Primary-school technology teachers want a wooden touchless water dispenser kit. Pupils of eight and over build it in one lesson: put a cup down and water runs, take it away and it stops. The working parts should stay in view. The frame must come apart again for the next class.

Water comes from an ordinary bowl beside the stand, with a rim up to 60 mm high and water 30 to 50 mm deep. It is for experiments, not drinking. Sand and hair get into the bowl, so the teacher must be able to open and clean the water way. The kit stands on indoor tables and gets splashed. It runs on household cells behind a lid that needs a tool, and must pass EN 71 and EN IEC 62115.

The cups are white paper: 38 mm across the foot, 50 mm across the rim, 65 mm high.

We are a maker of teaching aids. We have woodworking, sheet cutting, printing and electronics benches, and regular suppliers for plastics, metalwork, rubber, circuit boards and catalogue parts.

| Target | Value |
|---|---|
| Volume | 20,000 a year |
| Stand's footprint, without what runs to the bowl | 130 × 130 mm at most |
| Height in use | 190 mm at most |
| Mass with cells | 250 g at most |
| Full cup | 100 g |
| Hand pressing on the cup's platform | 30 N |
| Push down at the spout | 5 N |
| One serving | 50 ml within 8 s; stops by itself before 80 ml |
| One set of cells | 25 h switched on, with 500 servings |
| Building | 60 minutes, with a small cross-head screwdriver and scissors |
| Cost of parts and packing | €7 at most |

**Design reasoning**

**What the cup and the bowl fix**

The cup sets the spout's height and the sensor's distance. A 65 mm cup needs a spout well above its rim, so the tube ends 83.5 mm above the deck, 18.5 mm clear. The bowl's rim is at most 60 mm above the table and the tube's end is at 113.5 mm. The water therefore always stands lower than the spout, and can't siphon on once the drive stops. No valve is needed.

One serving of 60 ml in 6 s is 10 ml/s. The cup holds about 99 ml, so one run can't overfill an empty cup.

**Moving water and seeing the cup**

| Choice | Options | Decision |
|---|---|---|
| Water | Peristaltic pump on the stand: primes itself, but a small one gives about 100 ml/min, so 50 ml takes 30 s | Loses on the 8 s |
| | Centrifugal pump lying in the bowl: 23.6 mm high, so 30 mm of water covers it, and needs no priming | Chosen |
| Cup | Light barrier across the deck: two posts, two sets of leads | Loses on parts and cost |
| | Distance-measuring module: shrugs off daylight, costs more | Loses on the €7 |
| | Infrared reflex sensor with a comparator | Chosen |
| Tower | One closed back board: stiff sideways, but hides the leads and boards | Loses on the lesson |
| | Two uprights, a shelf and a narrow sensor strip | Chosen |

The sensor looks forward 29.8 mm above the deck, where the cup is 43.5 mm across. With the cup's centre at x = −21, its wall is 18.5 mm from the lenses. A scored ring, 38.2 mm inside, shows where the 38 mm foot goes.

**Head, motor and cells**

At 10 ml/s the water runs at 1.4 m/s in a 3 mm bore. About 310 mm of tube then costs 0.4 m of head, the jet 0.1 m and the lift under 0.1 m: 0.6 m in all. A 14 mm impeller at an estimated 5,800 rpm has a tip speed of 4.25 m/s, and u²/2g = 0.92 m. That also lifts water over the tube's arch at starting.

A size 130 brushed motor is cheap and common. It gives 3.6 mN m at standstill on 6 V, so 2.7 on 4.5 V. I count on 2.2 after losses, and 1.6 on spent cells. The shaft seal's lip presses with about 0.6 N at 1 mm radius, so it asks at most 0.6 mN m to break away. The motor's own bushes carry the impeller.

Two cells would cut the head to 0.92 × (3/4.5)² = 0.41 m, too little. Four would bring head that isn't needed, for one more cell and a holder about 63 mm wide, which pushes the base toward its size limit. Three it is.

The sensor's 40 mA for 25 h takes 1.0 Ah, and 500 runs of 6 s at 0.3 A take 0.25 Ah. AAA cells hold about 1.1 Ah, AA about 2. Three C cells would weigh some 200 g and break the mass limit. So: three AA, 69 g.

**A frame that a child can screw together**

Every panel is 2.5 mm plywood, and tabs in slots join them. A tapping screw runs edgewise into a 1.4 mm slit in a tab and cuts its thread in both cheeks. The screw is 2.3 mm thick, so it would stand out of both faces of 2 mm sheet. Tabs stop 0.2 mm under flush, so the screw's washer head clamps the outer panel. One screw size in two lengths, 4 and 6 mm, serves all 17 places. I estimate its hold at 50 N.

The deck rests in notches of both end panels, so a hand's press doesn't hang on its side tabs alone. With 30 N in the 104 mm span, bending stress stays under 9 MPa (780 N mm over 90 × 2.5²/6), against about 60 MPa for basswood along the grain. Across it the sheet is far weaker, so deck and top plate need their face grain front to back, which the model doesn't fix yet.

The uprights' corners are rounded by 1 mm, so the plate tips about a line 10 mm ahead of its screws, and the spout sits 47.5 mm ahead of that line. The 5 N push gives 7.9 MPa where the 24 mm arm begins, and 5 × 47.5/10 = 24 N over two screws.

**A pump that opens for cleaning**

A sealed bought pump would save tooling, but can't be cleaned. Ours has a bonded motor room and a snap-on cover. The head pushes on the cover with about 3 N (9 kPa on a 20 mm circle). Three beads hold it, at an estimated 50 N, and a notch in its rim takes a small blade. With seat and spigot at opposite ends of their ±0.09 mm, the beads still catch by 0.16 mm. The tube is pushed into a 4.7 mm seat.

**Materials and processes**

| Pieces | Material | Process | What it asks of the shape |
|---|---|---|---|
| Ten panels | Plywood 2.5 | Laser cut | Flat parts; 0.1 mm play on sorted sheet |
| Pump body, cap | ABS | Injection moulded | Draft, thin walls; the two bond well |
| Pump cover | PP | Injection moulded | Skirt that bends over the spigot |
| Impeller | Acetal | Injection moulded | Blind bore, press fit |
| Three boards | FR4 | Etched, placed, soldered | Flat on the wood |
| Motor, seal, tube, cells and holder, screws, plugs | – | Bought | – |

A moulded frame would need tooling for seven panel shapes. Routing can't cut a 1.4 mm slit without a fragile cutter. The laser needs no tooling, and the money goes into the pump's four small moulds.

**Leads that are hard to mix up**

All leads from tower and pump pass one opening of 5.6 × 11 mm behind the tower. The largest flat plug, 9.8 × 4.6 mm, goes through. Battery, sensor and load plugs have three, four and two poles. Pump and lamp share the two-pole size, but lie in parallel, so swapping them does no harm. The plug on the sensor's own header has a blocked cavity, so it can't go on turned over. A cable tie under the deck takes the pump cable's pull.

The driver board hangs under the deck. A slot ahead of it lets spilt water fall to the table. Taking the cup away ends a run; otherwise the timer does after 6 s, which also guards a blocked motor: 0.75² A² × 6 Ω × 6 s = 20 J, about 3 K.

**Building and service**

Pump and boards arrive finished.

1. Join strip, shelf, lamp and uprights into a tower. Press it into the deck and drive four screws from below.
2. Fit the driver board, taped battery holder and cable mount, then plug in.
3. Push on the side panels, and screw on the end panels and top plate.
4. Thread the tube, plug in and tie the pump's cable, and fit the cells and their lid.

The base is open below, so the cells change without taking anything else apart.

**Check against the brief**

| Target | Verdict |
|---|---|
| 20,000 a year | Not shown: laser and moulding time per kit must be worked out for that number |
| Footprint | Met: 115.5 × 100 of 130 × 130 mm, from the front screw heads to the top plate's rear edge |
| Height | Met with the tube drawn down to its planned arch, 169 of 190 mm; a slack arch stands higher |
| Bowl's rim, 60 mm | To be tested: the 310 mm tube has little slack over it, and must be longer if it pulls |
| Mass | Met by estimate: 180 of 250 g |
| Full cup of 100 g | Met: 1 N, far below the 30 N press |
| 30 N on the platform | Met with the grain front to back: under 9 of about 60 MPa |
| 5 N at the spout | Met likewise: 7.9 MPa, about 12 of an estimated 50 N a screw |
| Serving | About 60 ml in 6 s on fresh cells, to be tested. Missed on spent ones: 0.92 × (1.6/2.2)² = 0.49 m of head, less 0.08 m of lift, gives 10 × √(0.41/0.84) = 7 ml/s, so 42 ml. The timer must run 7.5 s instead: about 52 ml on spent cells and 75 ml on fresh ones, still under 80 |
| Water only for a cup | Missed in sunlight, for the reason below |
| Working parts in view | Missed in part: the deck hides driver board and cells. The teachers must be asked whether a view from below will do; if not, the board must move onto the tower |
| Cells | 1.25 Ah of about 2 Ah, to be tested |
| Opening for cleaning | Snap cover; its forces to be tested |
| Lid that needs a tool | Met: one screw |
| Building time, repeated building, EN 71, EN IEC 62115 | To be tested |
| Cost | Not costed: quotes are needed before release; served by the untooled frame, plain reflex sensor, common motor and single screw size |

The sensor's light isn't modulated, so sunlight can start a run without a cup, which the timer ends only after 6 s. That misses the brief, where water runs only for a cup. Before release the light must be pulsed, with the driver board answering only to those pulses, and tested in sunlight. Three things have to be worked out first: the pulses' rate and current, a receiver circuit that direct sun doesn't blind, and which board makes the pulses, since supply, output and ground take all three of the sensor's leads. The model doesn't have this change yet: it still has the unpulsed sensor and the driver board made for it.

Weak spots still open:

- A part-filled cup put back gets a second 60 ml and can overflow; the buyer is still to be asked about a lock-out.
- Sensing at 18.5 mm is beyond the TCRT5000's usual 15 mm, and depends on the comparator's threshold and a pale cup: the signal must be worked out, or the sensor moved nearer.
- Above the shelf, only the joints and their screws resist sideways sway, which may need a brace.
- The tube is loose by 0.2 mm in its holes and can creep: they must be made to grip it.
- Bare plywood swells if left wet, and splashes can reach the boards: both need a coating, which the model lacks.
- The cable tie is used up at each rebuild, as are tape and mount if pulled off: the kit needs spares.

design.py (build123d, millimetres) builds the pieces and their assembly, and ends with product, the parts list, where each made piece names the folder of its shop programs. Its other words: bodies: what moves as one, the first standing still; joins: how the copies of a body hold; joints: a tree, each at 0 in the pose drawn; flexible: thin and springy; cables: drawn only; order: each copy with the way it comes from, and how far; show: about six seconds of the product at work; tube: a soft hose that may be pinched shut; in_place: wound, tied or threaded where it sits; carries: the load of its use; yearly: how many are made in a year; spec: the ratings, loads, sizes and flows of such a product; drives: what moves each axis; tools: tool points with their payload; tolerances: datums, sizes and fits that matter, by piece. Part 1 of 2:

FILE: design.py
"""Touchless water dispenser, a plywood teaching kit. The user stands at -x; his left is +y."""
import math

from build123d import *


# Plywood and its joints
PLY = 2.5
SLOT_PLAY = 0.1  # over the sheet, which is sorted by thickness: a snug push fit
TAB = 10
TAB_PLAY = 0.2  # along a slot, where both faces are cut
TAB_OUT = PLY - 0.2  # just under flush, so that a screw's head bears on the outer panel
TAB_LEAD = 0.3  # lead-in on each corner of a tab
SLIT = 1.4  # a screw cuts its thread into both cheeks
PILOT = 1.8
CORNER = 1

# Washer-head tapping screws, 2.3 x 4 and 2.3 x 6, driven lightly. One holds about 50 N in the sheet; pulling a plug asks 17 N of it.
SCREW_D = 2.3
SCREW_PITCH, SCREW_TIP = 0.8, 0.5  # blunt, so that the thread bites in thin sheet
SHORT_SCREW = 4  # base and boards
LONG_SCREW = 6  # tower, and the battery holder's lid
SCREW_RIM_D, SCREW_RIM_H = 4.8, 0.4
SCREW_HEAD_D, SCREW_HEAD_H = 3.8, 1.5
TIP_ROOM = 0.5  # a slit runs on past the screw's tip

# Base
WIDTH = 100
LENGTH = 109
BASE_H = 30
DECK_W = 90
DECK_Z = BASE_H - PLY
SIDE_Y = (DECK_W + PLY) / 2
SIDE_L = LENGTH - 2 * PLY
END_TAB_Z = 13.5
EAR_X = 36.7
EAR_L, EAR_H, EAR_R, EAR_ROOT_R = 13, 2.6, 1.5, 0.5
DECK_TAB = 8
CUP_X, CUP_D = -21, 38.5
SCORE_W, SCORE_DEPTH = 0.3, 0.3
OPENING_X, OPENING_L, OPENING_W = 49.2, 5.6, 11
SPARE_SLOT_X, SPARE_SLOT_L = -16.4, 8.5  # nothing lies under it: spilt water falls through to the table

# Tower
TOWER_X = 35.5
TOWER_GAP = 60
UPRIGHT_Y = (TOWER_GAP + PLY) / 2
UPRIGHT_W, UPRIGHT_H = 22, 105
FOOT_PITCH = 14
FOOT_TAB = 5.6  # each has a screw from below
STRIP_X, STRIP_W, STRIP_H = 24, 17, 50.5
SHELF_Z = BASE_H + STRIP_H
LUG_FRONT = 20.5
TOP_Z = BASE_H + UPRIGHT_H
BAR_L, BAR_W, BAR_R = 71, 26, 3
ARM_W, ARM_FRONT, ARM_REAR, ARM_R = 24, -28, 59.5, 4
ARM_ROOT_R = 5
NOZZLE_X, RISER_X = -22, 52.5
TUBE_D, TUBE_BORE = 5, 3
TUBE_HOLE = 5.2

# Boards: each lies flat on the wood, and only the sensor's head and the lamp stand on that face, in their windows
BOARD = 1.6
BOARD_R = 1.5
BOARD_HOLE, LEAD_HOLE = 2.5, 1.0
LEAD = 0.5  # square leads of lamp, sensor and sockets
PITCH = 2.54

# Sensor board; y runs up from the line of its screws
SENSOR_Z = BASE_H + 16
SENSOR_SCREWS = [(-4.8, 0), (4.8, 0)]
SENSOR_BOARD_Y = (-10.5, 19.5)
EYE_Y = 13.8
HEADER_Y = -8.2
HEADER_PINS = [((1.5 - k) * PITCH, HEADER_Y) for k in range(4)]  # supply, output, key, ground
KEY_POLE = 2  # an inner pole, so that a plug turned over meets a standing pin with its blocked cavity
LIVE_POLES = [k for k in range(len(HEADER_PINS)) if k != KEY_POLE]
RELIEF_L, RELIEF_W = 11, 1.8  # takes the header's solder tails
EYE_L, EYE_W, EYE_H = 10.2, 5.8, 3.8  # TCRT5000
EYE_BARRIER_H = 7
EYE_PLAY = 0.4
LENS_D, LENS_H, LENS_PITCH = 3, 6, 4.2
EYE_LEAD_PITCH = 5.5
EYE_PLUS_X = -PITCH / 2  # anode and collector share one long side: the right one, seen on the lenses with the blue one below
EYE_ANODE, EYE_CATHODE = [(x, EYE_Y - EYE_LEAD_PITCH / 2) for x in (EYE_PLUS_X, -EYE_PLUS_X)]
EYE_COLLECTOR, EYE_EMITTER = [(x, EYE_Y + EYE_LEAD_PITCH / 2) for x in (EYE_PLUS_X, -EYE_PLUS_X)]
EYE_LEADS = [EYE_ANODE, EYE_CATHODE, EYE_COLLECTOR, EYE_EMITTER]
EYE_PEG_PITCH, EYE_PEG_D, EYE_PEG_HOLE = 3.8, 1.9, 2.5
EYE_PEGS = [(side * EYE_PEG_PITCH / 2, EYE_Y) for side in (-1, 1)]
EYE_STUD_X, EYE_STUD_Y, EYE_STUD_HOLE = 2.45, 4.65, 1.0  # the TCRT5000's locating stud, at the receiver's grounded corner
EYE_STUD_D, EYE_STUD_L = 0.8, 1
EYE_HOLES = [*((peg, EYE_PEG_HOLE) for peg in EYE_PEGS), ((EYE_STUD_X, EYE_Y + EYE_STUD_Y), EYE_STUD_HOLE)]
HEADER_PIN, HEADER_OUT, HEADER_TAIL = 0.64, 6, 3  # 2.54 pin header
JUMPER_L = 12
CONTACT_GRIP = 0.04  # a plug's contacts are this much narrower than their pins

# Lamp board; x runs rearward from the lamp
LAMP_X = 34.3
LAMP_D, LAMP_H = 9.8, 13.6  # 10 mm LED
LAMP_RIM_D, LAMP_RIM_H = 10.8, 2
LAMP_HOLE = LAMP_RIM_D + 0.4
LAMP_SCREWS = [(7, -7), (7, 7)]
LAMP_LEADS = [(0, -PITCH / 2), (0, PITCH / 2)]
LAMP_BOARD_X, LAMP_BOARD_W = (-7, 12), 20
LAMP_SOCKET = (6.5, 0, 0)  # x, y and the way its mouth faces

# Driver board, under the deck; x runs rearward from the line of its screws
DRIVER_X, DRIVER_Y = 6, -31
DRIVER_SCREWS = [(0, -8), (0, 8)]
DRIVER_BOARD_X, DRIVER_BOARD_Y = (-17, 19), (-22, 13)  # ends short of the deck's slot
SOCKET_INSET = 5.3  # from the board's edge
BATTERY_SOCKET = (DRIVER_BOARD_X[0] + SOCKET_INSET, -15.5, 180)
SENSOR_SOCKET, PUMP_SOCKET, LIGHT_SOCKET = [(DRIVER_BOARD_X[1] - SOCKET_INSET, y, 0) for y in (-14.5, -2.5, 7.5)]

# JST PH, side entry, surface-mounted. The number of poles codes the leads: pump and lamp, which lie in parallel, have two
LOAD_POLES, BATTERY_POLES, SENSOR_POLES = 2, 3, len(HEADER_PINS)
PH_PITCH, PH_ENDS, PH_H = 2, 3.9, 5.5
PH_BACK, PH_FLOOR, PH_MOUTH = -1.6, -0.6, 4.4
PH_PLUG_L, PH_PLUG_ENDS, PH_PLUG_H = 6.9, 1.8, 4
PH_PIN_Z, PH_PIN_L = 2.7, 3.4
KEY_W, WIRE_ENTRY = 1.6, 1.6

# Battery holder for three IEC LR6 cells, with a screwed lid, taped under the deck; x runs from the middle of the cells toward the switch
CELL_D, CELL_L = 14.3, 50.3
BAY_D, CELL_PITCH = 14.6, 15.2  # the largest cell is 14.5
TRAY_X, TRAY_W, TRAY_H, TRAY_WALL = (-32.5, 36.5), 48, 18.5, 1.5
TRAY_L, TRAY_R = TRAY_X[1] - TRAY_X[0], 1.5
BAY_L, BAY_W = 55, 3 * CELL_PITCH
CELL_Z = TRAY_WALL + CELL_D / 2
CELL_ROWS = [(-CELL_PITCH, 1), (0, -1), (CELL_PITCH, 1)]  # y, and the way its plus points
CRADLE_L, CRADLE_H = 14, 6  # under each cell's middle
CONTACT_T, CONTACT_PIP, CONTACT_RIVET = 0.4, 0.6, 2
CELL_PLUS_X = BAY_L / 2 - CONTACT_T - CONTACT_PIP
SPRING_D, SPRING_WIRE, SPRING_PRESS = 9, 0.6, 0.4
LID_Z, LID_PLAY = TRAY_H - TRAY_WALL, 0.1
TONGUE_L, TONGUE_W, TONGUE_T = 1.5, 16, 0.9  # reaches under the roof of the switch's bay
LID_SCREW_X = (TRAY_X[0] - BAY_L / 2) / 2
SWITCH_X, SWITCH_Y = 32.5, 13
SWITCH_TRAVEL = 3
KNOB_L, KNOB_W, KNOB_H, KNOB_FOOT = 4.8, 3.4, 5, 1
LEADS_X = (29.5, 31.5)  # where the red and the black lead leave its side
TAPE_L, TAPE_W, TAPE_T = 45, 30, 1
HOLDER_X, HOLDER_Y = -11, 19

# A cable tie on a stick-on mount under the deck takes the pull of the pump's cable
TIE_X, TIE_Y, TIE_TURN = 42, -20, 215
MOUNT_W, MOUNT_T, MOUNT_H = 12.5, 1.4, 3.6
SADDLE_W, SADDLE_L, SADDLE_T = 4, 6, 1
TIE_W, TIE_T, TIE_HEAD = 2.5, 1, (3.6, 4.7, 5)

# Size 130 motor; z runs from the can's front along the shaft
MOTOR_D, MOTOR_FLATS, MOTOR_L = 20.1, 15.1, 25
MOTOR_CAP, MOTOR_TABS, MOTOR_TAB_X = 5, 3, 6.6
MOTOR_BOSS_D, MOTOR_BOSS_H = 6.1, 1.6
BACK_BOSS_D, BACK_BOSS_H, SHAFT_BACK = 10, 2.3, 3.6  # makers' motors differ at the back: these are the largest
SHAFT_D, SHAFT_L = 2, 9

# Pump; z runs from the cable end to the inlet, y from the foot toward the outlet
WALL = 1.2
DRAFT = 0.8
SLOPE = math.tan(math.radians(DRAFT))
LEAD_IN, ROOT_R = 0.3, 0.4
RIM_Z, COLLAR_Z, COLLAR_R = 0.8, 5.2, 11.8
BARREL_R = 11.2  # at the cover's joint
MOTOR_BACK_Z = 6.4  # leaves room for the shaft's end, the cable's stop and its cores
MOTOR_Z = MOTOR_BACK_Z + MOTOR_L
JOINT_Z = MOTOR_Z + WALL
MOTOR_PLAY = 0.2  # round the can; its boss centres the motor
BORE_R = (MOTOR_D + MOTOR_PLAY) / 2
BORE_SLOPE = math.tan(math.radians(0.6))
BORE_MOUTH = BORE_R + (MOTOR_Z - RIM_Z) * BORE_SLOPE
RIB_X, RIB_T, RIB_L = 3.5, 1.3, 14  # ribs on the motor's flats
CAP_R = 10.9  # its flange stops on the body's rim
SKIRT_Z, CAP_GLUE = 4.6, 0.1
CAP_RIB_Y, CRUSH_H = (5.3, 9.5), 0.4
SEAL_D, SEAL_L, SEAL_HEEL, SEAL_WALL = 6, 2, 0.7, 0.7  # springless lip seal 2 x 6 x 2, lip toward the water
SEAL_LIP_D, SEAL_LIP_T = 1.7, 0.3  # free: the shaft opens it by 0.1 to 0.2 a side, twice the motor's side play at least
SEAL_SEAT_D = SEAL_D - 0.3
SEAL_Z = MOTOR_Z + MOTOR_BOSS_H + 0.1
SEAL_BOSS_R, SEAL_BOSS_Z = 4.2, SEAL_Z + SEAL_L + 0.9
SHAFT_HOLE = 3.2
SPIGOT_R, SPIGOT_H = 10, 2.8
SPIGOT_BAND = [-0.09, 0.09]  # on the diameters of the spigot and of the cover's seat, whose fit closes the chamber
# Three short beads in the cover snap into notches of the spigot: about 35 N on and 50 N off, against 3 N of the water
BEADS, BEAD_ANGLE = 3, 60
BEAD, BEAD_L, BEAD_LAND, BEAD_Z = 0.25, 5.5, 0.2, JOINT_Z + 1.3  # low enough to strip off the core
BEAD_PLAY = 0.05
BEAD_IN, BEAD_OUT = 22, 30  # its slopes against the axis
LOBE_R, LOBE_RELIEF = 12, 0.25  # between the notches the spigot is flatter, so that the skirt bends and needn't stretch
PRY_W, PRY_H, PRY_ANGLE = 4, 1, 212  # a notch in the cover's rim takes a small blade
FOOT_W, FOOT_T, FOOT_L, FOOT_Y, FOOT_R = 19, 2, 24.5, 12, 0.8
FOOT_WEB_W = 15
COVER_Z, COVER_R = 41.6, 0.8
INLET_D, INLET_RIM_D, INLET_RIM_H = 6, 8.5, 1
PIP_D, PIP_H, PIP_R = 2.4, 2.6, 8.2  # they keep the inlet off the vessel's wall
OUTLET_X, OUTLET_Z, OUTLET_END, OUTLET_D = -6.5, COVER_Z - 4.2, 20, 7
OUTLET_DRAFT = 0.5
OUTLET_SEAT_D, OUTLET_SEAT_L, OUTLET_WAY_D = 4.7, 8, 3.4  # the tube is pushed in; its 3 N of grip bear the pump's weight ten times
IMPELLER_Z = SEAL_BOSS_Z + 0.6  # clears the motor's end play
IMPELLER_D, IMPELLER_H, IMPELLER_DISC = 14, 3.1, 0.9
IMPELLER_HUB, IMPELLER_BORE = 3.9, 1.94
IMPELLER_BAND = [-0.035, 0.035]  # the widest bore is still tight on the shaft
IMPELLER_SEAT = MOTOR_Z + SHAFT_L - IMPELLER_Z  # the bore is blind: its floor stops on the shaft's end
VANES, VANE_T = 5, 0.9
CABLE_D = 2.1
CABLE_AT = (3.4, 3.8)
GLAND_D, GLAND_BORE, GLAND_H = 5.4, 3.6, 1
CABLE_HOLE = 3.2
STOP_L, STOP_W, STOP_H = 4.8, 2.6, 1.6  # a sleeve, crimped flat on the sheath, bridges the hole and takes the cable's pull
POT_D, POT_TOP_D = 6, 5.4  # the sealant runs through the hole past the sleeve, and beds it

# The pump lies on its collar and one edge of its foot
PUMP_AT = Vector(39, 84.5, COLLAR_R)
PUMP_YAW = 15
FOOT_EDGE = Vector(FOOT_W / 2 - FOOT_R, FOOT_Y - FOOT_R)
PUMP_ROLL = math.degrees(math.asin((COLLAR_R - FOOT_R) / FOOT_EDGE.length) - math.atan2(FOOT_EDGE.X, FOOT_EDGE.Y))

# The soft tube's drape: from the pump up behind the tower, and over the top plate
TUBE_RISE = [(80.5, 61, 12), (74.5, 46, 17), (65.5, 31, 26), (60.5, 19, 35), (59.5, 8, 45.5), (59.5, -0.5, 61), (56.5, -6, 81), (54.5, -7, 98), (54, -4.5, 116)]
TUBE_ARCH = [(45.5, 2, 152.5), (33, 3.5, 163), (17, 4, 166.5), (3, 3.5, 165), (-9, 2.5, 159.5), (-18.5, 1, 148.5)]
TUBE_END = (-21.5, -0.5, 113.5)

# The leads' ways
WIRE_D, CORE_D = 1.2, 0.7
CABLE_LOOP = [(32, 74.5, 21.5), (35, 67, 28.5), (39.5, 60, 35.5), (43.5, 56, 44), (47, 56, 54), (51.5, 58.5, 63.5), (58, 59, 71.5), (66, 56, 77), (73.5, 48, 78.5),
              (78.5, 37, 78), (80, 26, 74), (76.5, 14, 66.5), (70, 4, 57), (61, -3, 45), (52.5, -4, 36)]
CABLE_LANE, LAMP_LANE, SENSOR_LANE = (49.8, -3.8), (49.5, 0), (48, 4.2)  # where they pass the deck's opening
CABLE_SAG = ((48, -11.5, 20.5), (-0.5, -1, 0))
CORE_Z = MOTOR_BACK_Z - BACK_BOSS_H - CORE_D  # the cores run to the terminals behind the motor's boss
SHEATH_START = Vector(*CABLE_AT, CORE_Z)
CORE_OFFSET = Vector(CABLE_D / 4, 0, 0)
SHEATH_END = ((37, -26, 23), (-1, -0.6, 0))  # the pump cable's two cores go on alone
SLACK_Z = 14  # the sensor's leads hang in a drip loop

ON_FLOOR = (Align.CENTER, Align.CENTER, Align.MIN)
HANGING = (Align.CENTER, Align.CENTER, Align.MAX)
UPWARD = (Align.CENTER, Align.MIN)

# Where the units stand
SENSOR_PLACE = Plane.YZ.location * Pos(0, SENSOR_Z, STRIP_X + PLY / 2)
LAMP_PLACE = Location((LAMP_X, 0, SHELF_Z), (180, 0, 0))
DRIVER_PLACE = Location((DRIVER_X, DRIVER_Y, DECK_Z), (180, 0, 0))
HOLDER_PLACE = Location((HOLDER_X, HOLDER_Y, DECK_Z - TAPE_T), (0, 180, 0))
TIE_PLACE = Location((TIE_X, TIE_Y, DECK_Z), (180, 0, TIE_TURN))
PUMP_PLACE = Pos(PUMP_AT) * Rot(0, 0, PUMP_YAW) * Plane((0, 0, 0), (0, 0, 1), (1, 0, 0)).location * Rot(0, 0, -PUMP_ROLL)


def socket_place(board, socket):
    x, y, angle = socket
    return board * Location((x, y, BOARD), (0, 0, angle))


def spot(place, x, y, z):
    """A point of a unit, in the product's frame."""
    return (place * Pos(x, y, z)).position


def way(place, x, y, z):
    """A direction of a unit, in the product's frame."""
    return (spot(place, x, y, z) - place.position).normalized()


def tab(width):
    """A tab along x that reaches out to either side of a panel's edge."""
    with BuildSketch() as outline:
        Rectangle(width, 2 * TAB_OUT)
        chamfer(outline.vertices(), TAB_LEAD)
    return outline.sketch


def slit(screw):
    """The slit for a screw of that length in a tab that points to +y."""
    with BuildSketch() as outline:
        with Locations((0, PLY)):
            Rectangle(SLIT, screw + TIP_ROOM, align=(Align.CENTER, Align.MAX))
    return outline.sketch


def slot(width):
    """The slot along x that takes a tab of that width."""
    with BuildSketch() as outline:
        Rectangle(width + TAB_PLAY, PLY + SLOT_PLAY)
    return outline.sketch


def make_deck():
    with BuildPart() as deck:
        with BuildSketch():
            Rectangle(LENGTH, DECK_W)
            with GridLocations(2 * EAR_X, DECK_W, 2, 2):
                add(tab(DECK_TAB))
            with Locations((TOWER_X, 0)), GridLocations(FOOT_PITCH, 2 * UPRIGHT_Y, 2, 2):
                add(slot(FOOT_TAB), mode=Mode.SUBTRACT)
            with Locations((STRIP_X, 0)):
                add(slot(TAB), rotation=90, mode=Mode.SUBTRACT)
            with Locations((OPENING_X, 0)):  # all leads pass here
                RectangleRounded(OPENING_L, OPENING_W, CORNER, mode=Mode.SUBTRACT)
            with Locations((DRIVER_X, DRIVER_Y)), Locations(*DRIVER_SCREWS):
                Circle(PILOT / 2, mode=Mode.SUBTRACT)
            with Locations((SPARE_SLOT_X, DRIVER_Y)):
                RectangleRounded(PLY, SPARE_SLOT_L, CORNER / 2, mode=Mode.SUBTRACT)
        extrude(amount=PLY)
        with BuildSketch(Plane.XY.offset(PLY)):  # the scored ring shows where the sensor sees a cup
            with Locations((CUP_X, 0)):
                Circle((CUP_D + SCORE_W) / 2)
                Circle((CUP_D - SCORE_W) / 2, mode=Mode.SUBTRACT)
        extrude(amount=-SCORE_DEPTH, mode=Mode.SUBTRACT)
    return deck.part


def make_side_panel():
    ends = [Location((side * SIDE_L / 2, END_TAB_Z), -90 * side) for side in (-1, 1)]
    with BuildPart() as panel:
        with BuildSketch() as outline:
            Rectangle(SIDE_L, BASE_H, align=UPWARD)
            with Locations((-EAR_X, BASE_H), (EAR_X, BASE_H)):
                RectangleRounded(EAR_L, 2 * EAR_H, EAR_R)
            fillet([v for v in outline.vertices() if abs(v.Y - BASE_H) < 0.01 and abs(v.X) < SIDE_L / 2 - 1], EAR_ROOT_R)
            with Locations((-EAR_X, BASE_H - PLY / 2), (EAR_X, BASE_H - PLY / 2)):
                add(slot(DECK_TAB), mode=Mode.SUBTRACT)
            with Locations(*ends):
                add(tab(TAB))
                add(slit(SHORT_SCREW), mode=Mode.SUBTRACT)
        extrude(amount=PLY)
    return panel.part


def make_end_panel():
    with BuildPart() as panel:
        with BuildSketch():
            RectangleRounded(WIDTH, BASE_H, CORNER, align=UPWARD)
            with Locations((0, DECK_Z)):  # the deck lies in this notch
                Rectangle(DECK_W + TAB_PLAY, PLY, align=UPWARD, mode=Mode.SUBTRACT)
            with Locations((-SIDE_Y, END_TAB_Z), (SIDE_Y, END_TAB_Z)):
                add(slot(TAB), rotation=90, mode=Mode.SUBTRACT)
        extrude(amount=PLY)
    return panel.part


def make_upright():
    with BuildPart() as upright:
        with BuildSketch():
            RectangleRounded(UPRIGHT_W, UPRIGHT_H, CORNER, align=UPWARD)
            with Locations(*[Location((side * FOOT_PITCH / 2, 0), 180) for side in (-1, 1)]):
                add(tab(FOOT_TAB))
                add(slit(LONG_SCREW), mode=Mode.SUBTRACT)
            with Locations((0, UPRIGHT_H)):
                add(tab(TAB))
                add(slit(LONG_SCREW), mode=Mode.SUBTRACT)
            with Locations((0, STRIP_H + PLY / 2)):
                add(slot(TAB), mode=Mode.SUBTRACT)
        extrude(amount=PLY)
    return upright.part


def make_shelf():
    with BuildPart() as shelf:
        with BuildSketch():
            with Locations((TOWER_X, 0)):
                RectangleRounded(UPRIGHT_W, TOWER_GAP, CORNER)
            with Locations((LUG_FRONT, 0)):
                RectangleRounded(UPRIGHT_W, STRIP_W, CORNER, align=(Align.MIN, Align.CENTER))
            with Locations((TOWER_X, -TOWER_GAP / 2), (TOWER_X, TOWER_GAP / 2)):
                add(tab(TAB))
            with Locations((STRIP_X, 0)):
                add(slot(TAB), rotation=90, mode=Mode.SUBTRACT)
            with Locations((LAMP_X, 0)):
                Circle(LAMP_HOLE / 2, mode=Mode.SUBTRACT)
                with Locations(*LAMP_SCREWS):
                    Circle(PILOT / 2, mode=Mode.SUBTRACT)
        extrude(amount=PLY)
    return shelf.part


def make_sensor_strip():
    with BuildPart() as strip:
        with BuildSketch():
            RectangleRounded(STRIP_W, STRIP_H, CORNER, align=UPWARD)
            with Locations((0, 0), (0, STRIP_H)):
                add(tab(TAB))
            with Locations((0, SENSOR_Z - BASE_H)):
                with Locations((0, EYE_Y)):
                    Rectangle(EYE_W + EYE_PLAY, EYE_L + EYE_PLAY, mode=Mode.SUBTRACT)
                with Locations(*SENSOR_SCREWS):
                    Circle(PILOT / 2, mode=Mode.SUBTRACT)
                with Locations((0, HEADER_Y)):
                    Rectangle(RELIEF_L, RELIEF_W, mode=Mode.SUBTRACT)
        extrude(amount=PLY)
    return strip.part


def make_top_plate():
    with BuildPart() as plate:
        with BuildSketch() as outline:
            with Locations((TOWER_X, 0)):
                RectangleRounded(BAR_W, BAR_L, BAR_R)
            with Locations((ARM_FRONT, 0)):
                RectangleRounded(ARM_REAR - ARM_FRONT, ARM_W, ARM_R, align=(Align.MIN, Align.CENTER))
            fillet([v for v in outline.vertices() if abs(abs(v.Y) - ARM_W / 2) < 0.01 and abs(abs(v.X - TOWER_X) - BAR_W / 2) < 0.01], ARM_ROOT_R)
            with Locations((TOWER_X, -UPRIGHT_Y), (TOWER_X, UPRIGHT_Y)):
                add(slot(TAB), mode=Mode.SUBTRACT)
            with Locations((NOZZLE_X, 0), (RISER_X, 0)):
                Circle(TUBE_HOLE / 2, mode=Mode.SUBTRACT)
        extrude(amount=PLY)
    return plate.part


def bare_board(xs, ys, holes):
    with BuildPart() as board:
        with BuildSketch():
            with Locations((xs[0], ys[0])):
                RectangleRounded(xs[1] - xs[0], ys[1] - ys[0], BOARD_R, align=(Align.MIN, Align.MIN))
            for diameter, centres in holes:
                with Locations(*centres):
                    Circle(diameter / 2, mode=Mode.SUBTRACT)
        extrude(amount=BOARD)
    return board.part


def make_sensor_board():
    return bare_board((-STRIP_W / 2, STRIP_W / 2), SENSOR_BOARD_Y, [(BOARD_HOLE, SENSOR_SCREWS), (LEAD_HOLE, HEADER_PINS + EYE_LEADS), *((d, [centre]) for centre, d in EYE_HOLES)])


def make_lamp_board():
    return bare_board(LAMP_BOARD_X, (-LAMP_BOARD_W / 2, LAMP_BOARD_W / 2), [(BOARD_HOLE, LAMP_SCREWS), (LEAD_HOLE, LAMP_LEADS)])


def make_driver_board():
    return bare_board(DRIVER_BOARD_X, DRIVER_BOARD_Y, [(BOARD_HOLE, DRIVER_SCREWS)])


def corners(sketch, *points):
    """The corners of a section that lie at these points."""
    return [sketch.vertices().sort_by_distance((*point, 0))[0] for point in points]


def beads(play=0.0):
    """The cover's straight beads, or with play their notches in the spigot."""
    crest, back = SPIGOT_R - BEAD - play, SPIGOT_R + WALL / 3
    root = SPIGOT_R + 2 * BEAD_PLAY - play
    low = BEAD_Z - (root - crest) / math.tan(math.radians(BEAD_IN))
    high = BEAD_Z + BEAD_LAND + (root - crest) / math.tan(math.radians(BEAD_OUT))
    with BuildPart() as bead:
        with BuildSketch(Plane.XZ):
            Polygon((back, low), (back, high), (root, high), (crest, BEAD_Z + BEAD_LAND), (crest, BEAD_Z), (root, low), align=None)
        extrude(amount=BEAD_L / 2, both=True)
    with BuildPart() as pattern:
        with PolarLocations(0, BEADS, start_angle=BEAD_ANGLE):
            add(bead.part)
    return pattern.part


def pry_notch():
    with BuildPart() as notch:
        with Locations((0, 0, JOINT_Z)), PolarLocations(SPIGOT_R + WALL / 2, 1, start_angle=PRY_ANGLE):
            Box(3 * WALL, PRY_W, PRY_H, align=ON_FLOOR)
    return notch.part


def make_pump_body():
    barrel_root = BARREL_R + (JOINT_Z - COLLAR_Z) * SLOPE
    collar_rim = COLLAR_R - (COLLAR_Z - RIM_Z) * SLOPE
    spigot_top = JOINT_Z + SPIGOT_H
    well = MOTOR_BOSS_D / 2 + 0.05
    seal_floor = SEAL_Z + SEAL_L
    rib_face = (MOTOR_FLATS + MOTOR_PLAY) / 2
    rib_deep = BORE_R + 0.2 - rib_face
    lobe_centres = PolarLocations(LOBE_R + LOBE_RELIEF - SPIGOT_R, BEADS, start_angle=BEAD_ANGLE).locations
    with BuildPart() as body:
        with BuildSketch(Plane.XZ) as outside:  # collar, barrel, the cover's spigot and the seal's boss
            Polygon((0, RIM_Z), (collar_rim - LEAD_IN, RIM_Z), (collar_rim, RIM_Z + LEAD_IN), (COLLAR_R, COLLAR_Z), (barrel_root, COLLAR_Z), (BARREL_R, JOINT_Z),
                    (SPIGOT_R, JOINT_Z), (SPIGOT_R, spigot_top - LEAD_IN), (SPIGOT_R - LEAD_IN, spigot_top),
                    (SPIGOT_R - WALL, spigot_top), (SPIGOT_R - WALL - 0.1, JOINT_Z), (SEAL_BOSS_R, JOINT_Z),
                    (SEAL_BOSS_R - 0.1, SEAL_BOSS_Z), (0, SEAL_BOSS_Z), align=None)
            fillet(corners(outside, (SPIGOT_R - WALL - 0.1, JOINT_Z), (SEAL_BOSS_R, JOINT_Z)), ROOT_R)
            fillet(corners(outside, (SEAL_BOSS_R - 0.1, SEAL_BOSS_Z)), COVER_R)
        revolve(axis=Axis.Z)
        for centre in lobe_centres:  # flattens the spigot between its notches
            with BuildSketch(Plane.XY.offset(JOINT_Z)):
                Circle(BARREL_R)
                with Locations(centre):
                    Circle(LOBE_R, mode=Mode.SUBTRACT)
            extrude(amount=SPIGOT_H, mode=Mode.SUBTRACT)
        add(beads(BEAD_PLAY), mode=Mode.SUBTRACT)
        with BuildSketch(Plane.XY.offset(COLLAR_Z)):  # the foot
            with Locations((0, -FOOT_Y)):
                RectangleRounded(FOOT_W, FOOT_T, FOOT_R, align=UPWARD)
        extrude(amount=FOOT_L, taper=DRAFT)
        with BuildSketch(Plane.XY.offset(COLLAR_Z)):  # fills the wedges between foot and barrel
            with Locations((0, FOOT_T / 2 - FOOT_Y)):
                Rectangle(FOOT_WEB_W, 2 * FOOT_T, align=UPWARD)
        extrude(amount=FOOT_L, taper=DRAFT)
        fillet([e for e in body.edges() if abs(e.length - FOOT_L) < 0.2 and abs(abs(e.center().X) - FOOT_WEB_W / 2) < 0.5], ROOT_R)
        with BuildSketch(Plane.XZ) as inside:  # the motor's room, the well of its boss and the seal's seat
            Polygon((0, RIM_Z), (BORE_MOUTH + CAP_GLUE, RIM_Z), (BORE_MOUTH, RIM_Z + LEAD_IN), (BORE_R, MOTOR_Z),
                    (well + LEAD_IN, MOTOR_Z), (well, MOTOR_Z + LEAD_IN), (well, SEAL_Z), (SEAL_SEAT_D / 2, SEAL_Z + 2 * LEAD_IN),
                    (SEAL_SEAT_D / 2, seal_floor), (SHAFT_HOLE / 2, seal_floor), (SHAFT_HOLE / 2, SEAL_BOSS_Z), (0, SEAL_BOSS_Z), align=None)
            fillet(corners(inside, (BORE_R, MOTOR_Z)), ROOT_R)
        revolve(axis=Axis.Z, mode=Mode.SUBTRACT)
        with BuildSketch(Plane.XY.offset(MOTOR_Z)):  # four ribs stop the motor turning
            with GridLocations(2 * RIB_X, 2 * rib_face + rib_deep, 2, 2):
                Rectangle(RIB_T, rib_deep)
        extrude(amount=-RIB_L, taper=DRAFT)
        tips = body.edges().filter_by(Axis.X).filter_by_position(Axis.Z, MOTOR_Z - RIB_L - 0.01, MOTOR_Z - RIB_L + 0.01)
        chamfer(tips, 3 * LEAD_IN)
    return body.part


def make_pump_cover():
    shoulder = (BARREL_R - (COVER_Z - JOINT_Z) * SLOPE, COVER_Z)
    ceiling = COVER_Z - WALL
    with BuildPart() as cover:
        with BuildSketch(Plane.XZ) as outside:
            Polygon((0, JOINT_Z), (BARREL_R, JOINT_Z), shoulder, (INLET_RIM_D / 2, COVER_Z),
                    (INLET_RIM_D / 2 - 0.1, COVER_Z + INLET_RIM_H), (0, COVER_Z + INLET_RIM_H), align=None)
            fillet(corners(outside, shoulder), COVER_R)
            fillet(corners(outside, (INLET_RIM_D / 2, COVER_Z)), ROOT_R)
        revolve(axis=Axis.Z)
        with BuildSketch(Plane((OUTLET_X, OUTLET_END, OUTLET_Z), (1, 0, 0), (0, -1, 0))):
            Circle(OUTLET_D / 2)
        extrude(amount=OUTLET_END, taper=-OUTLET_DRAFT)
        with Locations((0, 0, COVER_Z)), PolarLocations(PIP_R, 3, start_angle=-30):
            Cone(PIP_D / 2, PIP_D / 3, PIP_H, align=ON_FLOOR)
        fillet(cover.edges(Select.LAST).filter_by(GeomType.CIRCLE).group_by(Axis.Z)[0], ROOT_R)
        with BuildSketch(Plane.XZ) as inside:  # the seat, the chamber and the inlet
            Polygon((0, JOINT_Z), (SPIGOT_R + LEAD_IN / 2, JOINT_Z), (SPIGOT_R, JOINT_Z + LEAD_IN), (SPIGOT_R, JOINT_Z + SPIGOT_H),
                    (SPIGOT_R - LEAD_IN / 2, ceiling), (INLET_D / 2, ceiling), (INLET_D / 2 - 0.05, COVER_Z + INLET_RIM_H), (0, COVER_Z + INLET_RIM_H), align=None)
            fillet(corners(inside, (SPIGOT_R - LEAD_IN / 2, ceiling)), ROOT_R)
        revolve(axis=Axis.Z, mode=Mode.SUBTRACT)
        add(beads())
        add(pry_notch(), mode=Mode.SUBTRACT)
        add(outlet_bore(), mode=Mode.SUBTRACT)
    return cover.part


def outlet_bore(past=0.0):
    """The outlet's passage and the tube's seat, from inside the chamber to `past` beyond its mouth."""
    mouth, floor = OUTLET_SEAT_D / 2, OUTLET_END - OUTLET_SEAT_L
    with BuildPart() as bore:
        with BuildSketch(Plane.XY.offset(OUTLET_Z)):
            with Locations((OUTLET_X, 0)):
                Polygon((0, 0), (OUTLET_WAY_D / 2 - floor * SLOPE, 0), (OUTLET_WAY_D / 2, floor), (mouth - OUTLET_SEAT_L * SLOPE, floor), (mouth, OUTLET_END - LEAD_IN),
                        (mouth + LEAD_IN, OUTLET_END), (mouth + LEAD_IN + 0.1, OUTLET_END + 0.1 + past), (0, OUTLET_END + 0.1 + past), align=None)
        revolve(axis=Axis((OUTLET_X, 0, OUTLET_Z), (0, 1, 0)))
    return bore.part


def make_pump_cap():
    skirt_root = BORE_MOUTH - CAP_GLUE
    skirt_end = skirt_root - (SKIRT_Z - RIM_Z) * BORE_SLOPE
    rib_top = MOTOR_BACK_Z - CRUSH_H
    with BuildPart() as cap:
        with BuildSketch(Plane.XZ) as section:
            Polygon((0, 0), (CAP_R - 0.05, 0), (CAP_R, RIM_Z), (skirt_root, RIM_Z), (skirt_end, SKIRT_Z - LEAD_IN), (skirt_end - LEAD_IN, SKIRT_Z),
                    (skirt_root - WALL + 0.1, SKIRT_Z), (skirt_root - WALL, WALL), (0, WALL), align=None)
            fillet(corners(section, (CAP_R, 0), (skirt_root - WALL, WALL)), ROOT_R)
        revolve(axis=Axis.Z)
        with BuildSketch(Plane.XY.offset(WALL)):  # two ribs hold the motor against the bulkhead
            with GridLocations(0, sum(CAP_RIB_Y), 1, 2):
                Rectangle(RIB_T, CAP_RIB_Y[1] - CAP_RIB_Y[0])
        extrude(amount=rib_top - WALL, taper=DRAFT)
        with Locations((0, 0, rib_top)), GridLocations(0, CAP_RIB_Y[0] + MOTOR_FLATS / 2 - 0.5, 1, 2):  # their tips crush on a long motor
            Cone(RIB_T / 2.5, RIB_T / 4, CRUSH_H, align=ON_FLOOR)
        with Locations(CABLE_AT):  # the cup that holds the cable's sealant
            Cone(GLAND_D / 2 - 0.1, GLAND_D / 2, GLAND_H, align=HANGING)
            fillet(cap.edges(Select.LAST).filter_by(GeomType.CIRCLE).group_by(Axis.Z)[-1], ROOT_R)
            Cylinder(GLAND_BORE / 2, GLAND_H, align=HANGING, mode=Mode.SUBTRACT)
            Cylinder(CABLE_HOLE / 2, WALL, align=ON_FLOOR, mode=Mode.SUBTRACT)
    return cap.part


def make_impeller():
    with BuildPart() as impeller:
        Cylinder(IMPELLER_D / 2, IMPELLER_DISC, align=ON_FLOOR)
        with BuildSketch(Plane.XY.offset(IMPELLER_DISC)) as vanes:
            Circle(IMPELLER_HUB / 2)
            with PolarLocations(0, VANES):
                Rectangle(IMPELLER_D / 2 - 0.1, VANE_T, align=(Align.MIN, Align.CENTER))
            fillet([v for v in vanes.vertices() if abs(math.hypot(v.X, v.Y) - IMPELLER_HUB / 2) < 0.01], ROOT_R)
        extrude(amount=IMPELLER_H - IMPELLER_DISC)
        with Locations((0, 0, IMPELLER_H)):  # the hub's nose
            Cone(IMPELLER_HUB / 2, IMPELLER_HUB / 2 - 0.1, IMPELLER_SEAT + IMPELLER_DISC - IMPELLER_H, align=ON_FLOOR)
        fillet(impeller.edges().group_by(Axis.Z)[-1], COVER_R)
        Cylinder(IMPELLER_BORE / 2, IMPELLER_SEAT, align=ON_FLOOR, mode=Mode.SUBTRACT)
        chamfer(impeller.edges().group_by(Axis.Z)[0].sort_by(SortBy.RADIUS)[0], LEAD_IN)
    return impeller.part


# Bought parts


def make_screw(length):
    with BuildPart() as screw:
        with BuildSketch(Plane.XZ) as section:
            Polygon((0, -length), (SLIT / 2 - 0.1, -length), (SCREW_D / 2, SCREW_TIP - length), (SCREW_D / 2, 0), (SCREW_RIM_D / 2, 0), (SCREW_RIM_D / 2, SCREW_RIM_H),
                    (SCREW_HEAD_D / 2, SCREW_RIM_H), (SCREW_HEAD_D / 2, SCREW_HEAD_H), (0, SCREW_HEAD_H), align=None)
            fillet(corners(section, (SCREW_HEAD_D / 2, SCREW_HEAD_H)), 0.9)
        revolve(axis=Axis.Z)
        for plane in (Plane.XZ, Plane.YZ):  # cross recess, PH0
            with BuildSketch(plane):
                Polygon((-1.3, SCREW_HEAD_H), (-0.4, 0.2), (0.4, 0.2), (1.3, SCREW_HEAD_H), align=None)
            extrude(amount=0.3, both=True, mode=Mode.SUBTRACT)
    return screw.part


def motor_outline(diameter):
    with BuildSketch() as outline:
        Circle(diameter / 2)
        Rectangle(diameter + 1, MOTOR_FLATS + diameter - MOTOR_D, mode=Mode.INTERSECT)
    return outline.sketch


def make_motor():
    with BuildPart() as motor:
        extrude(motor_outline(MOTOR_D), MOTOR_CAP - MOTOR_L)
        fillet(motor.faces().sort_by(Axis.Z)[-1].edges(), 0.9)
        extrude(Pos(0, 0, MOTOR_CAP - MOTOR_L) * motor_outline(MOTOR_D - 1), -MOTOR_CAP)  # brush cap
        Cylinder(MOTOR_BOSS_D / 2, MOTOR_BOSS_H, align=ON_FLOOR)  # front bush
        with Locations((0, 0, -MOTOR_L)):
            Cylinder(BACK_BOSS_D / 2, BACK_BOSS_H, align=HANGING)  # rear bush
            with GridLocations(2 * MOTOR_TAB_X, 0, 2, 1):
                Box(0.4, 2, MOTOR_TABS, align=HANGING)  # terminals
        Hole(SHAFT_D / 2 + 0.02)
    return motor.part


def make_motor_shaft():
    inside = MOTOR_L + SHAFT_BACK
    with BuildPart() as shaft:
        with Locations((0, 0, -inside)):
            Cylinder(SHAFT_D / 2, SHAFT_L + inside, align=ON_FLOOR)
        chamfer(shaft.edges().filter_by(GeomType.CIRCLE), 0.2)
    return shaft.part


def make_shaft_seal():
    """Heel on z = 0; the lip is drawn free, so into the shaft."""
    rim, edge, root = SEAL_D / 2, SEAL_LIP_D / 2, SHAFT_D / 2 + SEAL_LIP_T
    with BuildPart() as seal:
        with BuildSketch(Plane.XZ):
            Polygon((root + 0.1, 0), (SEAL_SEAT_D / 2, 0), (rim, SEAL_HEEL), (rim, SEAL_L - LEAD_IN), (SEAL_SEAT_D / 2, SEAL_L), (rim - SEAL_WALL, SEAL_L), (rim - SEAL_WALL, SEAL_HEEL),
                    (root + SEAL_LIP_T, SEAL_HEEL), (edge + SEAL_LIP_T, SEAL_L - 0.25), (edge, SEAL_L - 0.4), (root, SEAL_HEEL - 0.1), align=None)
        revolve(axis=Axis.Z)
    return seal.part


def make_cable_stop():
    with BuildPart() as stop:
        with BuildSketch():  # as crimped
            SlotOverall(STOP_L, STOP_W)
            Circle(CABLE_D / 2, mode=Mode.SUBTRACT)
        extrude(amount=STOP_H)
    return stop.part


def make_cable_seal():
    with BuildPart() as seal:
        Cylinder(GLAND_BORE / 2, GLAND_H, align=HANGING)
        Cylinder(CABLE_HOLE / 2, WALL, align=ON_FLOOR)
        with Locations((0, 0, WALL)):
            Cone(POT_D / 2, POT_TOP_D / 2, STOP_H, align=ON_FLOOR)
            add(make_cable_stop(), mode=Mode.SUBTRACT)
        Hole(CABLE_D / 2)
    return seal.part


def make_tie_mount():
    with BuildPart() as mount:
        with BuildSketch():
            RectangleRounded(MOUNT_W, MOUNT_W, 1.5)
        extrude(amount=MOUNT_T)
        Box(SADDLE_W, SADDLE_L, MOUNT_H, align=ON_FLOOR)
        with Locations((0, 0, MOUNT_T)):
            Box(SADDLE_W, TIE_W + 0.7, MOUNT_H - SADDLE_T - MOUNT_T, align=ON_FLOOR, mode=Mode.SUBTRACT)
    return mount.part


def make_cable_tie():
    with BuildSketch() as held:  # the mount's saddle and the cable on it
        with Locations((0, MOUNT_H - SADDLE_T)):
            Rectangle(SADDLE_W, SADDLE_T + CABLE_D, align=UPWARD)
        fillet(held.vertices().group_by(Axis.Y)[-1], CABLE_D - 0.2)
    with BuildPart() as tie:
        with BuildSketch(Plane.XZ):
            offset(held.sketch, TIE_T)
            add(held.sketch, mode=Mode.SUBTRACT)
        extrude(amount=TIE_W / 2, both=True)
        with Locations((-SADDLE_W / 2 - TIE_T / 2, 0, MOUNT_H - SADDLE_T)):
            Box(*TIE_HEAD, align=(Align.MAX, Align.CENTER, Align.MIN))
        with Locations((-SADDLE_W / 2 - TIE_T, 0, MOUNT_H - SADDLE_T + TIE_HEAD[2] / 2)):  # the head's slot, and the tail in it, cut flush
            Box(TIE_HEAD[0], TIE_W + 0.6, 2 * TIE_T, align=(Align.MAX, Align.CENTER, Align.CENTER), mode=Mode.SUBTRACT)
            Box(TIE_HEAD[0] - TIE_T / 2, TIE_W, TIE_T, align=(Align.MAX, Align.CENTER, Align.CENTER))
    return tie.part


def make_tube():
    seat = [spot(PUMP_PLACE, OUTLET_X, OUTLET_END - OUTLET_SEAT_L * k / 4, OUTLET_Z) for k in (4, 3, 2, 1, 0)]
    riser, nozzle = (RISER_X, 0, TOP_Z + PLY / 2), (NOZZLE_X, 0, TOP_Z + PLY / 2)
    with BuildPart() as tube:
        with BuildLine() as path:
            Spline(*seat, *TUBE_RISE, riser, *TUBE_ARCH, nozzle, TUBE_END, tangents=(way(PUMP_PLACE, 0, 1, 0), (0.05, 0, -1)))
        with BuildSketch(Plane(seat[0], z_dir=path.line % 0)):
            Circle(TUBE_D / 2)
            Circle(TUBE_BORE / 2, mode=Mode.SUBTRACT)
        sweep(path=path.line)
    return tube.part


def make_lamp():
    with BuildPart() as lamp:
        Cylinder(LAMP_RIM_D / 2, LAMP_RIM_H, align=ON_FLOOR)
        Cylinder(LAMP_D / 2, LAMP_H - LAMP_D / 2, align=ON_FLOOR)
        with Locations((0, 0, LAMP_H - LAMP_D / 2)):
            Sphere(LAMP_D / 2)
        with Locations(*LAMP_LEADS):
            Box(LEAD, LEAD, BOARD + 1, align=HANGING)
    return lamp.part


def make_eye_housing():
    with BuildPart() as housing:
        with BuildSketch() as outline:
            Rectangle(EYE_W, EYE_L)
            chamfer(outline.vertices().group_by(Axis.Y)[0], 1)  # marks the emitter's end
        extrude(amount=EYE_H)
        Box(LENS_D + 0.4, 0.6, EYE_BARRIER_H, align=ON_FLOOR)
        with Locations((0, 0, 1)), GridLocations(0, LENS_PITCH, 1, 2):
            Cylinder(LENS_D / 2, EYE_H, align=ON_FLOOR, mode=Mode.SUBTRACT)
        with GridLocations(PITCH, EYE_LEAD_PITCH, 2, 2):
            Box(LEAD, LEAD, BOARD + 1, align=HANGING)
        with GridLocations(EYE_PEG_PITCH, 0, 2, 1):
            Cylinder(EYE_PEG_D / 2, BOARD, align=HANGING)
        with Locations((-EYE_STUD_X, EYE_STUD_Y)):
            Cylinder(EYE_STUD_D / 2, EYE_STUD_L, align=HANGING)
    return housing.part


def make_eye_lens():
    with BuildPart() as lens:
        with Locations((0, 0, 1)):
            Cylinder(LENS_D / 2, LENS_H - 1 - LENS_D / 2, align=ON_FLOOR)
        with Locations((0, 0, LENS_H - LENS_D / 2)):
            Sphere(LENS_D / 2)
    return lens.part


def make_header_pin(out=HEADER_OUT):
    with BuildPart() as pin:
        with Locations((0, 0, -HEADER_TAIL)):
            Box(HEADER_PIN, HEADER_PIN, HEADER_TAIL + PITCH + out, align=ON_FLOOR)
    return pin.part


def make_key_pin():
    """Clipped flush with the bar, under the plug's blocked cavity, and on no net"""
    return make_header_pin(out=0)


def make_header_bar():
    with BuildPart() as bar:
        with BuildSketch():
            with GridLocations(PITCH, 0, 4, 1):
                RectangleRounded(PITCH + 0.02, PITCH, 0.4)
                Rectangle(HEADER_PIN, HEADER_PIN, mode=Mode.SUBTRACT)
        extrude(amount=PITCH)
    return bar.part


def make_jumper_plug():
    with BuildPart() as plug:
        Box(4 * PITCH, PITCH, JUMPER_L, align=ON_FLOOR)
        with Locations(*[(x, 0) for k, (x, _) in enumerate(HEADER_PINS) if k != KEY_POLE]):
            Box(HEADER_PIN - CONTACT_GRIP, HEADER_PIN - CONTACT_GRIP, HEADER_OUT, align=ON_FLOOR, mode=Mode.SUBTRACT)
        with GridLocations(PITCH, 0, 4, 1):
            with Locations((0, 0, HEADER_OUT)):
                Box(WIRE_ENTRY, WIRE_ENTRY, JUMPER_L, align=ON_FLOOR, mode=Mode.SUBTRACT)
            with Locations((0, PITCH / 2, JUMPER_L / 2)):  # the contacts' latch windows
                Box(1.4, 0.6, 4, mode=Mode.SUBTRACT)
    return plug.part


def make_ph_socket(poles):
    rearward = (Align.MIN, Align.CENTER, Align.CENTER)
    with BuildPart() as socket:
        with Locations((PH_BACK, 0, PH_H / 2)):
            Box(PH_MOUTH - PH_BACK, poles * PH_PITCH + PH_ENDS, PH_H, align=rearward)
        with Locations((PH_FLOOR, 0, PH_PIN_Z)):
            Box(PH_PLUG_L, poles * PH_PITCH + PH_PLUG_ENDS, PH_PLUG_H, align=rearward, mode=Mode.SUBTRACT)
            with Locations((1, 0, PH_H / 2)):  # keyway
                Box(PH_PLUG_L, KEY_W + 0.2, PH_H, align=rearward, mode=Mode.SUBTRACT)
            with GridLocations(0, PH_PITCH, 1, poles):
                Box(PH_PIN_L, LEAD, LEAD, align=rearward)
        with Locations((PH_BACK, 0, 0)), GridLocations(0, PH_PITCH, 1, poles):  # solder tails
            Box(2.6, LEAD, LEAD, align=(Align.MAX, Align.CENTER, Align.MIN))
    return socket.part

def make_ph_plug(poles):
    rearward = (Align.MIN, Align.CENTER, Align.CENTER)
    with BuildPart() as plug:
        with Locations((PH_FLOOR, 0, PH_PIN_Z)):
            Box(PH_PLUG_L, poles * PH_PITCH + PH_PLUG_ENDS, PH_PLUG_H, align=rearward)
            chamfer(plug.faces().sort_by(Axis.X)[0].edges(), LEAD_IN)
            with Locations((1.2, 0, PH_PLUG_H / 2)):  # key
                Box(PH_PLUG_L - 1.2, KEY_W, 1.2, align=rearward)
            with GridLocations(0, PH_PITCH, 1, poles):
                Box(PH_PIN_L, LEAD - CONTACT_GRIP, LEAD - CONTACT_GRIP, align=rearward, mode=Mode.SUBTRACT)
                with Locations((PH_PIN_L, 0, 0)):
                    Box(PH_PLUG_L, WIRE_ENTRY, WIRE_ENTRY, align=rearward, mode=Mode.SUBTRACT)
    return plug.part


def holder_outline():
    with BuildSketch() as outline:
        with Locations((TRAY_X[0], 0)):
            RectangleRounded(TRAY_L, TRAY_W, TRAY_R, align=(Align.MIN, Align.CENTER))
    return outline.sketch


def make_holder_tray():
    with BuildPart() as tray:
        extrude(holder_outline(), TRAY_H)
        with Locations((0, 0, TRAY_WALL)):
            Box(BAY_L, BAY_W, TRAY_H, align=ON_FLOOR, mode=Mode.SUBTRACT)
        Box(CRADLE_L, TRAY_W, CRADLE_H, align=ON_FLOOR)
        with Locations(*[(0, y, TRAY_WALL + BAY_D / 2) for y, _ in CELL_ROWS]):
            Cylinder(BAY_D / 2, CRADLE_L, rotation=(0, 90, 0), mode=Mode.SUBTRACT)
        with Locations((BAY_L / 2, 0, LID_Z)):  # the lid's seat and the pocket of its tongue
            Box(TRAY_L, TRAY_W, TRAY_WALL, align=(Align.MAX, Align.CENTER, Align.MIN), mode=Mode.SUBTRACT)
            Box(2 * (TONGUE_L + LID_PLAY), TONGUE_W + 2 * LID_PLAY, TONGUE_T + LID_PLAY, align=HANGING, mode=Mode.SUBTRACT)
        with Locations(*[(0, y, CELL_Z) for y, _ in CELL_ROWS]):  # for the contacts' rivets
            Cylinder(CONTACT_RIVET / 2, BAY_L + CONTACT_RIVET, rotation=(0, 90, 0), mode=Mode.SUBTRACT)
        with Locations((LID_SCREW_X, 0, LID_Z)):
            Hole(PILOT / 2, LONG_SCREW)
        with Locations((SWITCH_X, SWITCH_Y, TRAY_H)):
            Box(KNOB_W + 0.2, KNOB_L + SWITCH_TRAVEL, KNOB_H / 2, align=HANGING, mode=Mode.SUBTRACT)
            with Locations((0, 0, -KNOB_H / 2)):  # the track of the knob's foot
                Box(KNOB_W + 2 * KNOB_FOOT + 0.2, KNOB_L + SWITCH_TRAVEL, KNOB_FOOT + 0.05, align=ON_FLOOR, mode=Mode.SUBTRACT)
    return tray.part


def make_holder_lid():
    with BuildPart() as lid:
        with BuildSketch(Plane.XY.offset(LID_Z)):
            add(holder_outline())
            with Locations((BAY_L / 2 - LID_PLAY, 0)):
                Rectangle(TRAY_L, TRAY_W, align=(Align.MIN, Align.CENTER), mode=Mode.SUBTRACT)
            with Locations((LID_SCREW_X, 0)):
                Circle(BOARD_HOLE / 2, mode=Mode.SUBTRACT)
        extrude(amount=TRAY_WALL)
        with Locations((BAY_L / 2, 0, LID_Z)):  # tongue
            Box(2 * TONGUE_L, TONGUE_W, TONGUE_T, align=HANGING)
        chamfer(lid.faces().sort_by(Axis.X)[-1].edges(), LEAD_IN)
        with Locations((0, 0, LID_Z)):  # a rib keeps the cells in their cradles
            Box(TRAY_WALL, BAY_W - 2 * LID_PLAY, TONGUE_T, align=HANGING)
    return lid.part


def make_holder_contacts():
    plate_x = (BAY_L - CONTACT_T) / 2
    reach = plate_x - (CELL_L - CELL_PLUS_X) + SPRING_PRESS
    with BuildPart() as spring:
        Cone(SPRING_D / 2, SPRING_D / 4, reach, align=ON_FLOOR)
        Cone(SPRING_D / 2 - SPRING_WIRE, SPRING_D / 4 - SPRING_WIRE, reach, align=ON_FLOOR, mode=Mode.SUBTRACT)
    with BuildPart() as contacts:
        for y, plus in CELL_ROWS:
            with Locations((-plate_x, y, CELL_Z), (plate_x, y, CELL_Z)):
                Box(CONTACT_T, 0.8 * CELL_D, 0.7 * CELL_D)
            with Locations(*[Location((end * BAY_L / 2, y, CELL_Z), (0, 90 * end, 0)) for end in (-1, 1)]):
                Cylinder(CONTACT_RIVET / 2, CONTACT_RIVET / 2, align=ON_FLOOR)
            with Locations(Location((plus * CELL_PLUS_X, y, CELL_Z), (0, 90 * plus, 0))):
                Cylinder(2, CONTACT_PIP, align=ON_FLOOR)
            with Locations(Location((-plus * plate_x, y, CELL_Z), (0, 90 * plus, 0))):
                add(spring.part)
        with Locations((plate_x, -CELL_PITCH / 2, CELL_Z), (-plate_x, CELL_PITCH / 2, CELL_Z)):  # links put the cells in series
            Box(CONTACT_T, CELL_PITCH / 2, 3)
    return contacts.part


def make_holder_knob():
    with BuildPart() as knob:
        with Locations((SWITCH_X, SWITCH_Y - SWITCH_TRAVEL / 2, TRAY_H)):
            Box(KNOB_W, KNOB_L, KNOB_H)
            with Locations((0, 0, -KNOB_H / 2)):
                Box(KNOB_W + 2 * KNOB_FOOT, KNOB_L, KNOB_FOOT, align=ON_FLOOR)
            with Locations((0, 0, KNOB_H / 2)):
                Box(KNOB_W, 1, 1, mode=Mode.SUBTRACT)
    return knob.part


def make_cell():
    with BuildPart() as cell:
        Cylinder(CELL_D / 2, CELL_L - 1.2, align=ON_FLOOR)
        fillet(cell.edges().filter_by(GeomType.CIRCLE), 0.5)
        Cylinder(2.55, CELL_L, align=ON_FLOOR)
    return cell.part


def make_foam_tape():
    with BuildPart() as tape:
        Box(TAPE_L, TAPE_W, TAPE_T, align=HANGING)
    return tape.part


FACING_X, FACING_Y = Plane.YZ.location, Plane.XZ.location
EYE_PLACE = SENSOR_PLACE * Location((0, EYE_Y, 0), (0, 180, 0))
HEADER_PLACE = SENSOR_PLACE * Pos(0, HEADER_Y, BOARD)
JUMPER_PLACE = HEADER_PLACE * Pos(0, 0, PITCH)
LAMP_END = socket_place(LAMP_PLACE, LAMP_SOCKET)
LIGHT_END, PUMP_END, BATTERY_END, SENSOR_END = [socket_place(DRIVER_PLACE, s) for s in (LIGHT_SOCKET, PUMP_SOCKET, BATTERY_SOCKET, SENSOR_SOCKET)]
PH_PLACES = [LAMP_END, LIGHT_END, PUMP_END]
BOARD_SCREW_PLACES = [place * Pos(x, y, BOARD) for place, holes in ((SENSOR_PLACE, SENSOR_SCREWS), (LAMP_PLACE, LAMP_SCREWS), (DRIVER_PLACE, DRIVER_SCREWS)) for x, y in holes]
BASE_SCREW_PLACES = [Location((end * LENGTH / 2, y, END_TAB_Z), (0, 90 * end, 0)) for end in (-1, 1) for y in (-SIDE_Y, SIDE_Y)]
FOOT_SCREW_PLACES = [Location((TOWER_X + end * FOOT_PITCH / 2, y, DECK_Z), (180, 0, 0)) for y in (-UPRIGHT_Y, UPRIGHT_Y) for end in (-1, 1)]
TOP_SCREW_PLACES = [Pos(TOWER_X, y, TOP_Z + PLY) for y in (-UPRIGHT_Y, UPRIGHT_Y)]
LID_SCREW_PLACE = HOLDER_PLACE * Pos(LID_SCREW_X, 0, TRAY_H)
CELL_PLACES = [HOLDER_PLACE * Location((plus * (CELL_PLUS_X - CELL_L), y, CELL_Z), (0, 90 * plus, 0)) for y, plus in CELL_ROWS]

if __name__ == "__main__":
    side, end, upright = make_side_panel(), make_end_panel(), make_upright()
    short_screw, long_screw = make_screw(SHORT_SCREW), make_screw(LONG_SCREW)
    header_pin, ph_socket, ph_plug, cell = make_header_pin(), make_ph_socket(LOAD_POLES), make_ph_plug(LOAD_POLES), make_cell()
    assembly = Compound(children=[
        Pos(0, 0, DECK_Z) * make_deck(),  # Deck-1
        Pos(0, PLY / 2 - SIDE_Y, 0) * FACING_Y * side,  # Side panel-1
        Pos(0, PLY / 2 + SIDE_Y, 0) * FACING_Y * side,  # Side panel-2
        Pos(-LENGTH / 2, 0, 0) * FACING_X * end,  # End panel-1
        Pos(LENGTH / 2 - PLY, 0, 0) * FACING_X * end,  # End panel-2
        Pos(TOWER_X, PLY / 2 - UPRIGHT_Y, BASE_H) * FACING_Y * upright,  # Upright-1
        Pos(TOWER_X, PLY / 2 + UPRIGHT_Y, BASE_H) * FACING_Y * upright,  # Upright-2
        Pos(0, 0, SHELF_Z) * make_shelf(),  # Shelf-1
        Pos(STRIP_X - PLY / 2, 0, BASE_H) * FACING_X * make_sensor_strip(),  # Sensor strip-1
        Pos(0, 0, TOP_Z) * make_top_plate(),  # Top plate-1
        *[place * short_screw for place in BOARD_SCREW_PLACES + BASE_SCREW_PLACES],  # Short screw
        *[place * long_screw for place in FOOT_SCREW_PLACES + TOP_SCREW_PLACES + [LID_SCREW_PLACE]],  # Long screw
        SENSOR_PLACE * make_sensor_board(),  # Sensor board-1
        EYE_PLACE * make_eye_housing(),  # Reflex sensor-1
        EYE_PLACE * Pos(0, -LENS_PITCH / 2, 0) * make_eye_lens(),  # Sensor emitter-1
        EYE_PLACE * Pos(0, LENS_PITCH / 2, 0) * make_eye_lens(),  # Sensor receiver-1
        HEADER_PLACE * make_header_bar(),  # Header bar-1
        *[SENSOR_PLACE * Pos(*HEADER_PINS[k], BOARD) * header_pin for k in LIVE_POLES],  # Header pin
        SENSOR_PLACE * Pos(*HEADER_PINS[KEY_POLE], BOARD) * make_key_pin(),  # Key pin-1
        JUMPER_PLACE * make_jumper_plug(),  # Jumper plug-1
        LAMP_PLACE * make_lamp_board(),  # Lamp board-1
        LAMP_PLACE * Rot(180, 0, 0) * make_lamp(),  # Lamp-1
        DRIVER_PLACE * make_driver_board(),  # Driver board-1
        *[place * ph_socket for place in PH_PLACES],  # PH socket
        *[place * ph_plug for place in PH_PLACES],  # PH plug
        BATTERY_END * make_ph_socket(BATTERY_POLES),  # Battery socket-1
        BATTERY_END * make_ph_plug(BATTERY_POLES),  # Battery plug-1
        SENSOR_END * make_ph_socket(SENSOR_POLES),  # Sensor socket-1
        SENSOR_END * make_ph_plug(SENSOR_POLES),  # Sensor plug-1
        HOLDER_PLACE * make_foam_tape(),  # Foam tape-1
        HOLDER_PLACE * make_holder_tray(),  # Battery holder-1
        HOLDER_PLACE * make_holder_lid(),  # Battery lid-1
        HOLDER_PLACE * make_holder_contacts(),  # Battery contacts-1
        HOLDER_PLACE * make_holder_knob(),  # Switch knob-1
        *[place * cell for place in CELL_PLACES],  # Cell
        TIE_PLACE * make_tie_mount(),  # Tie mount-1
        TIE_PLACE * make_cable_tie(),  # Cable tie-1
        PUMP_PLACE * make_pump_body(),  # Pump body-1
        PUMP_PLACE * make_pump_cover(),  # Pump cover-1
        PUMP_PLACE * make_pump_cap(),  # Pump cap-1
        PUMP_PLACE * Pos(*CABLE_AT, WALL) * make_cable_stop(),  # Cable stop-1
        PUMP_PLACE * Pos(CABLE_AT) * make_cable_seal(),  # Cable seal-1
        PUMP_PLACE * Pos(0, 0, SEAL_Z) * make_shaft_seal(),  # Shaft seal-1
        PUMP_PLACE * Pos(0, 0, MOTOR_Z) * make_motor(),  # Motor-1
        PUMP_PLACE * Pos(0, 0, MOTOR_Z) * make_motor_shaft(),  # Motor shaft-1
        PUMP_PLACE * Pos(0, 0, IMPELLER_Z) * make_impeller(),  # Impeller-1
        Pos(0, 0, 0) * make_tube(),  # Tube-1
    ])
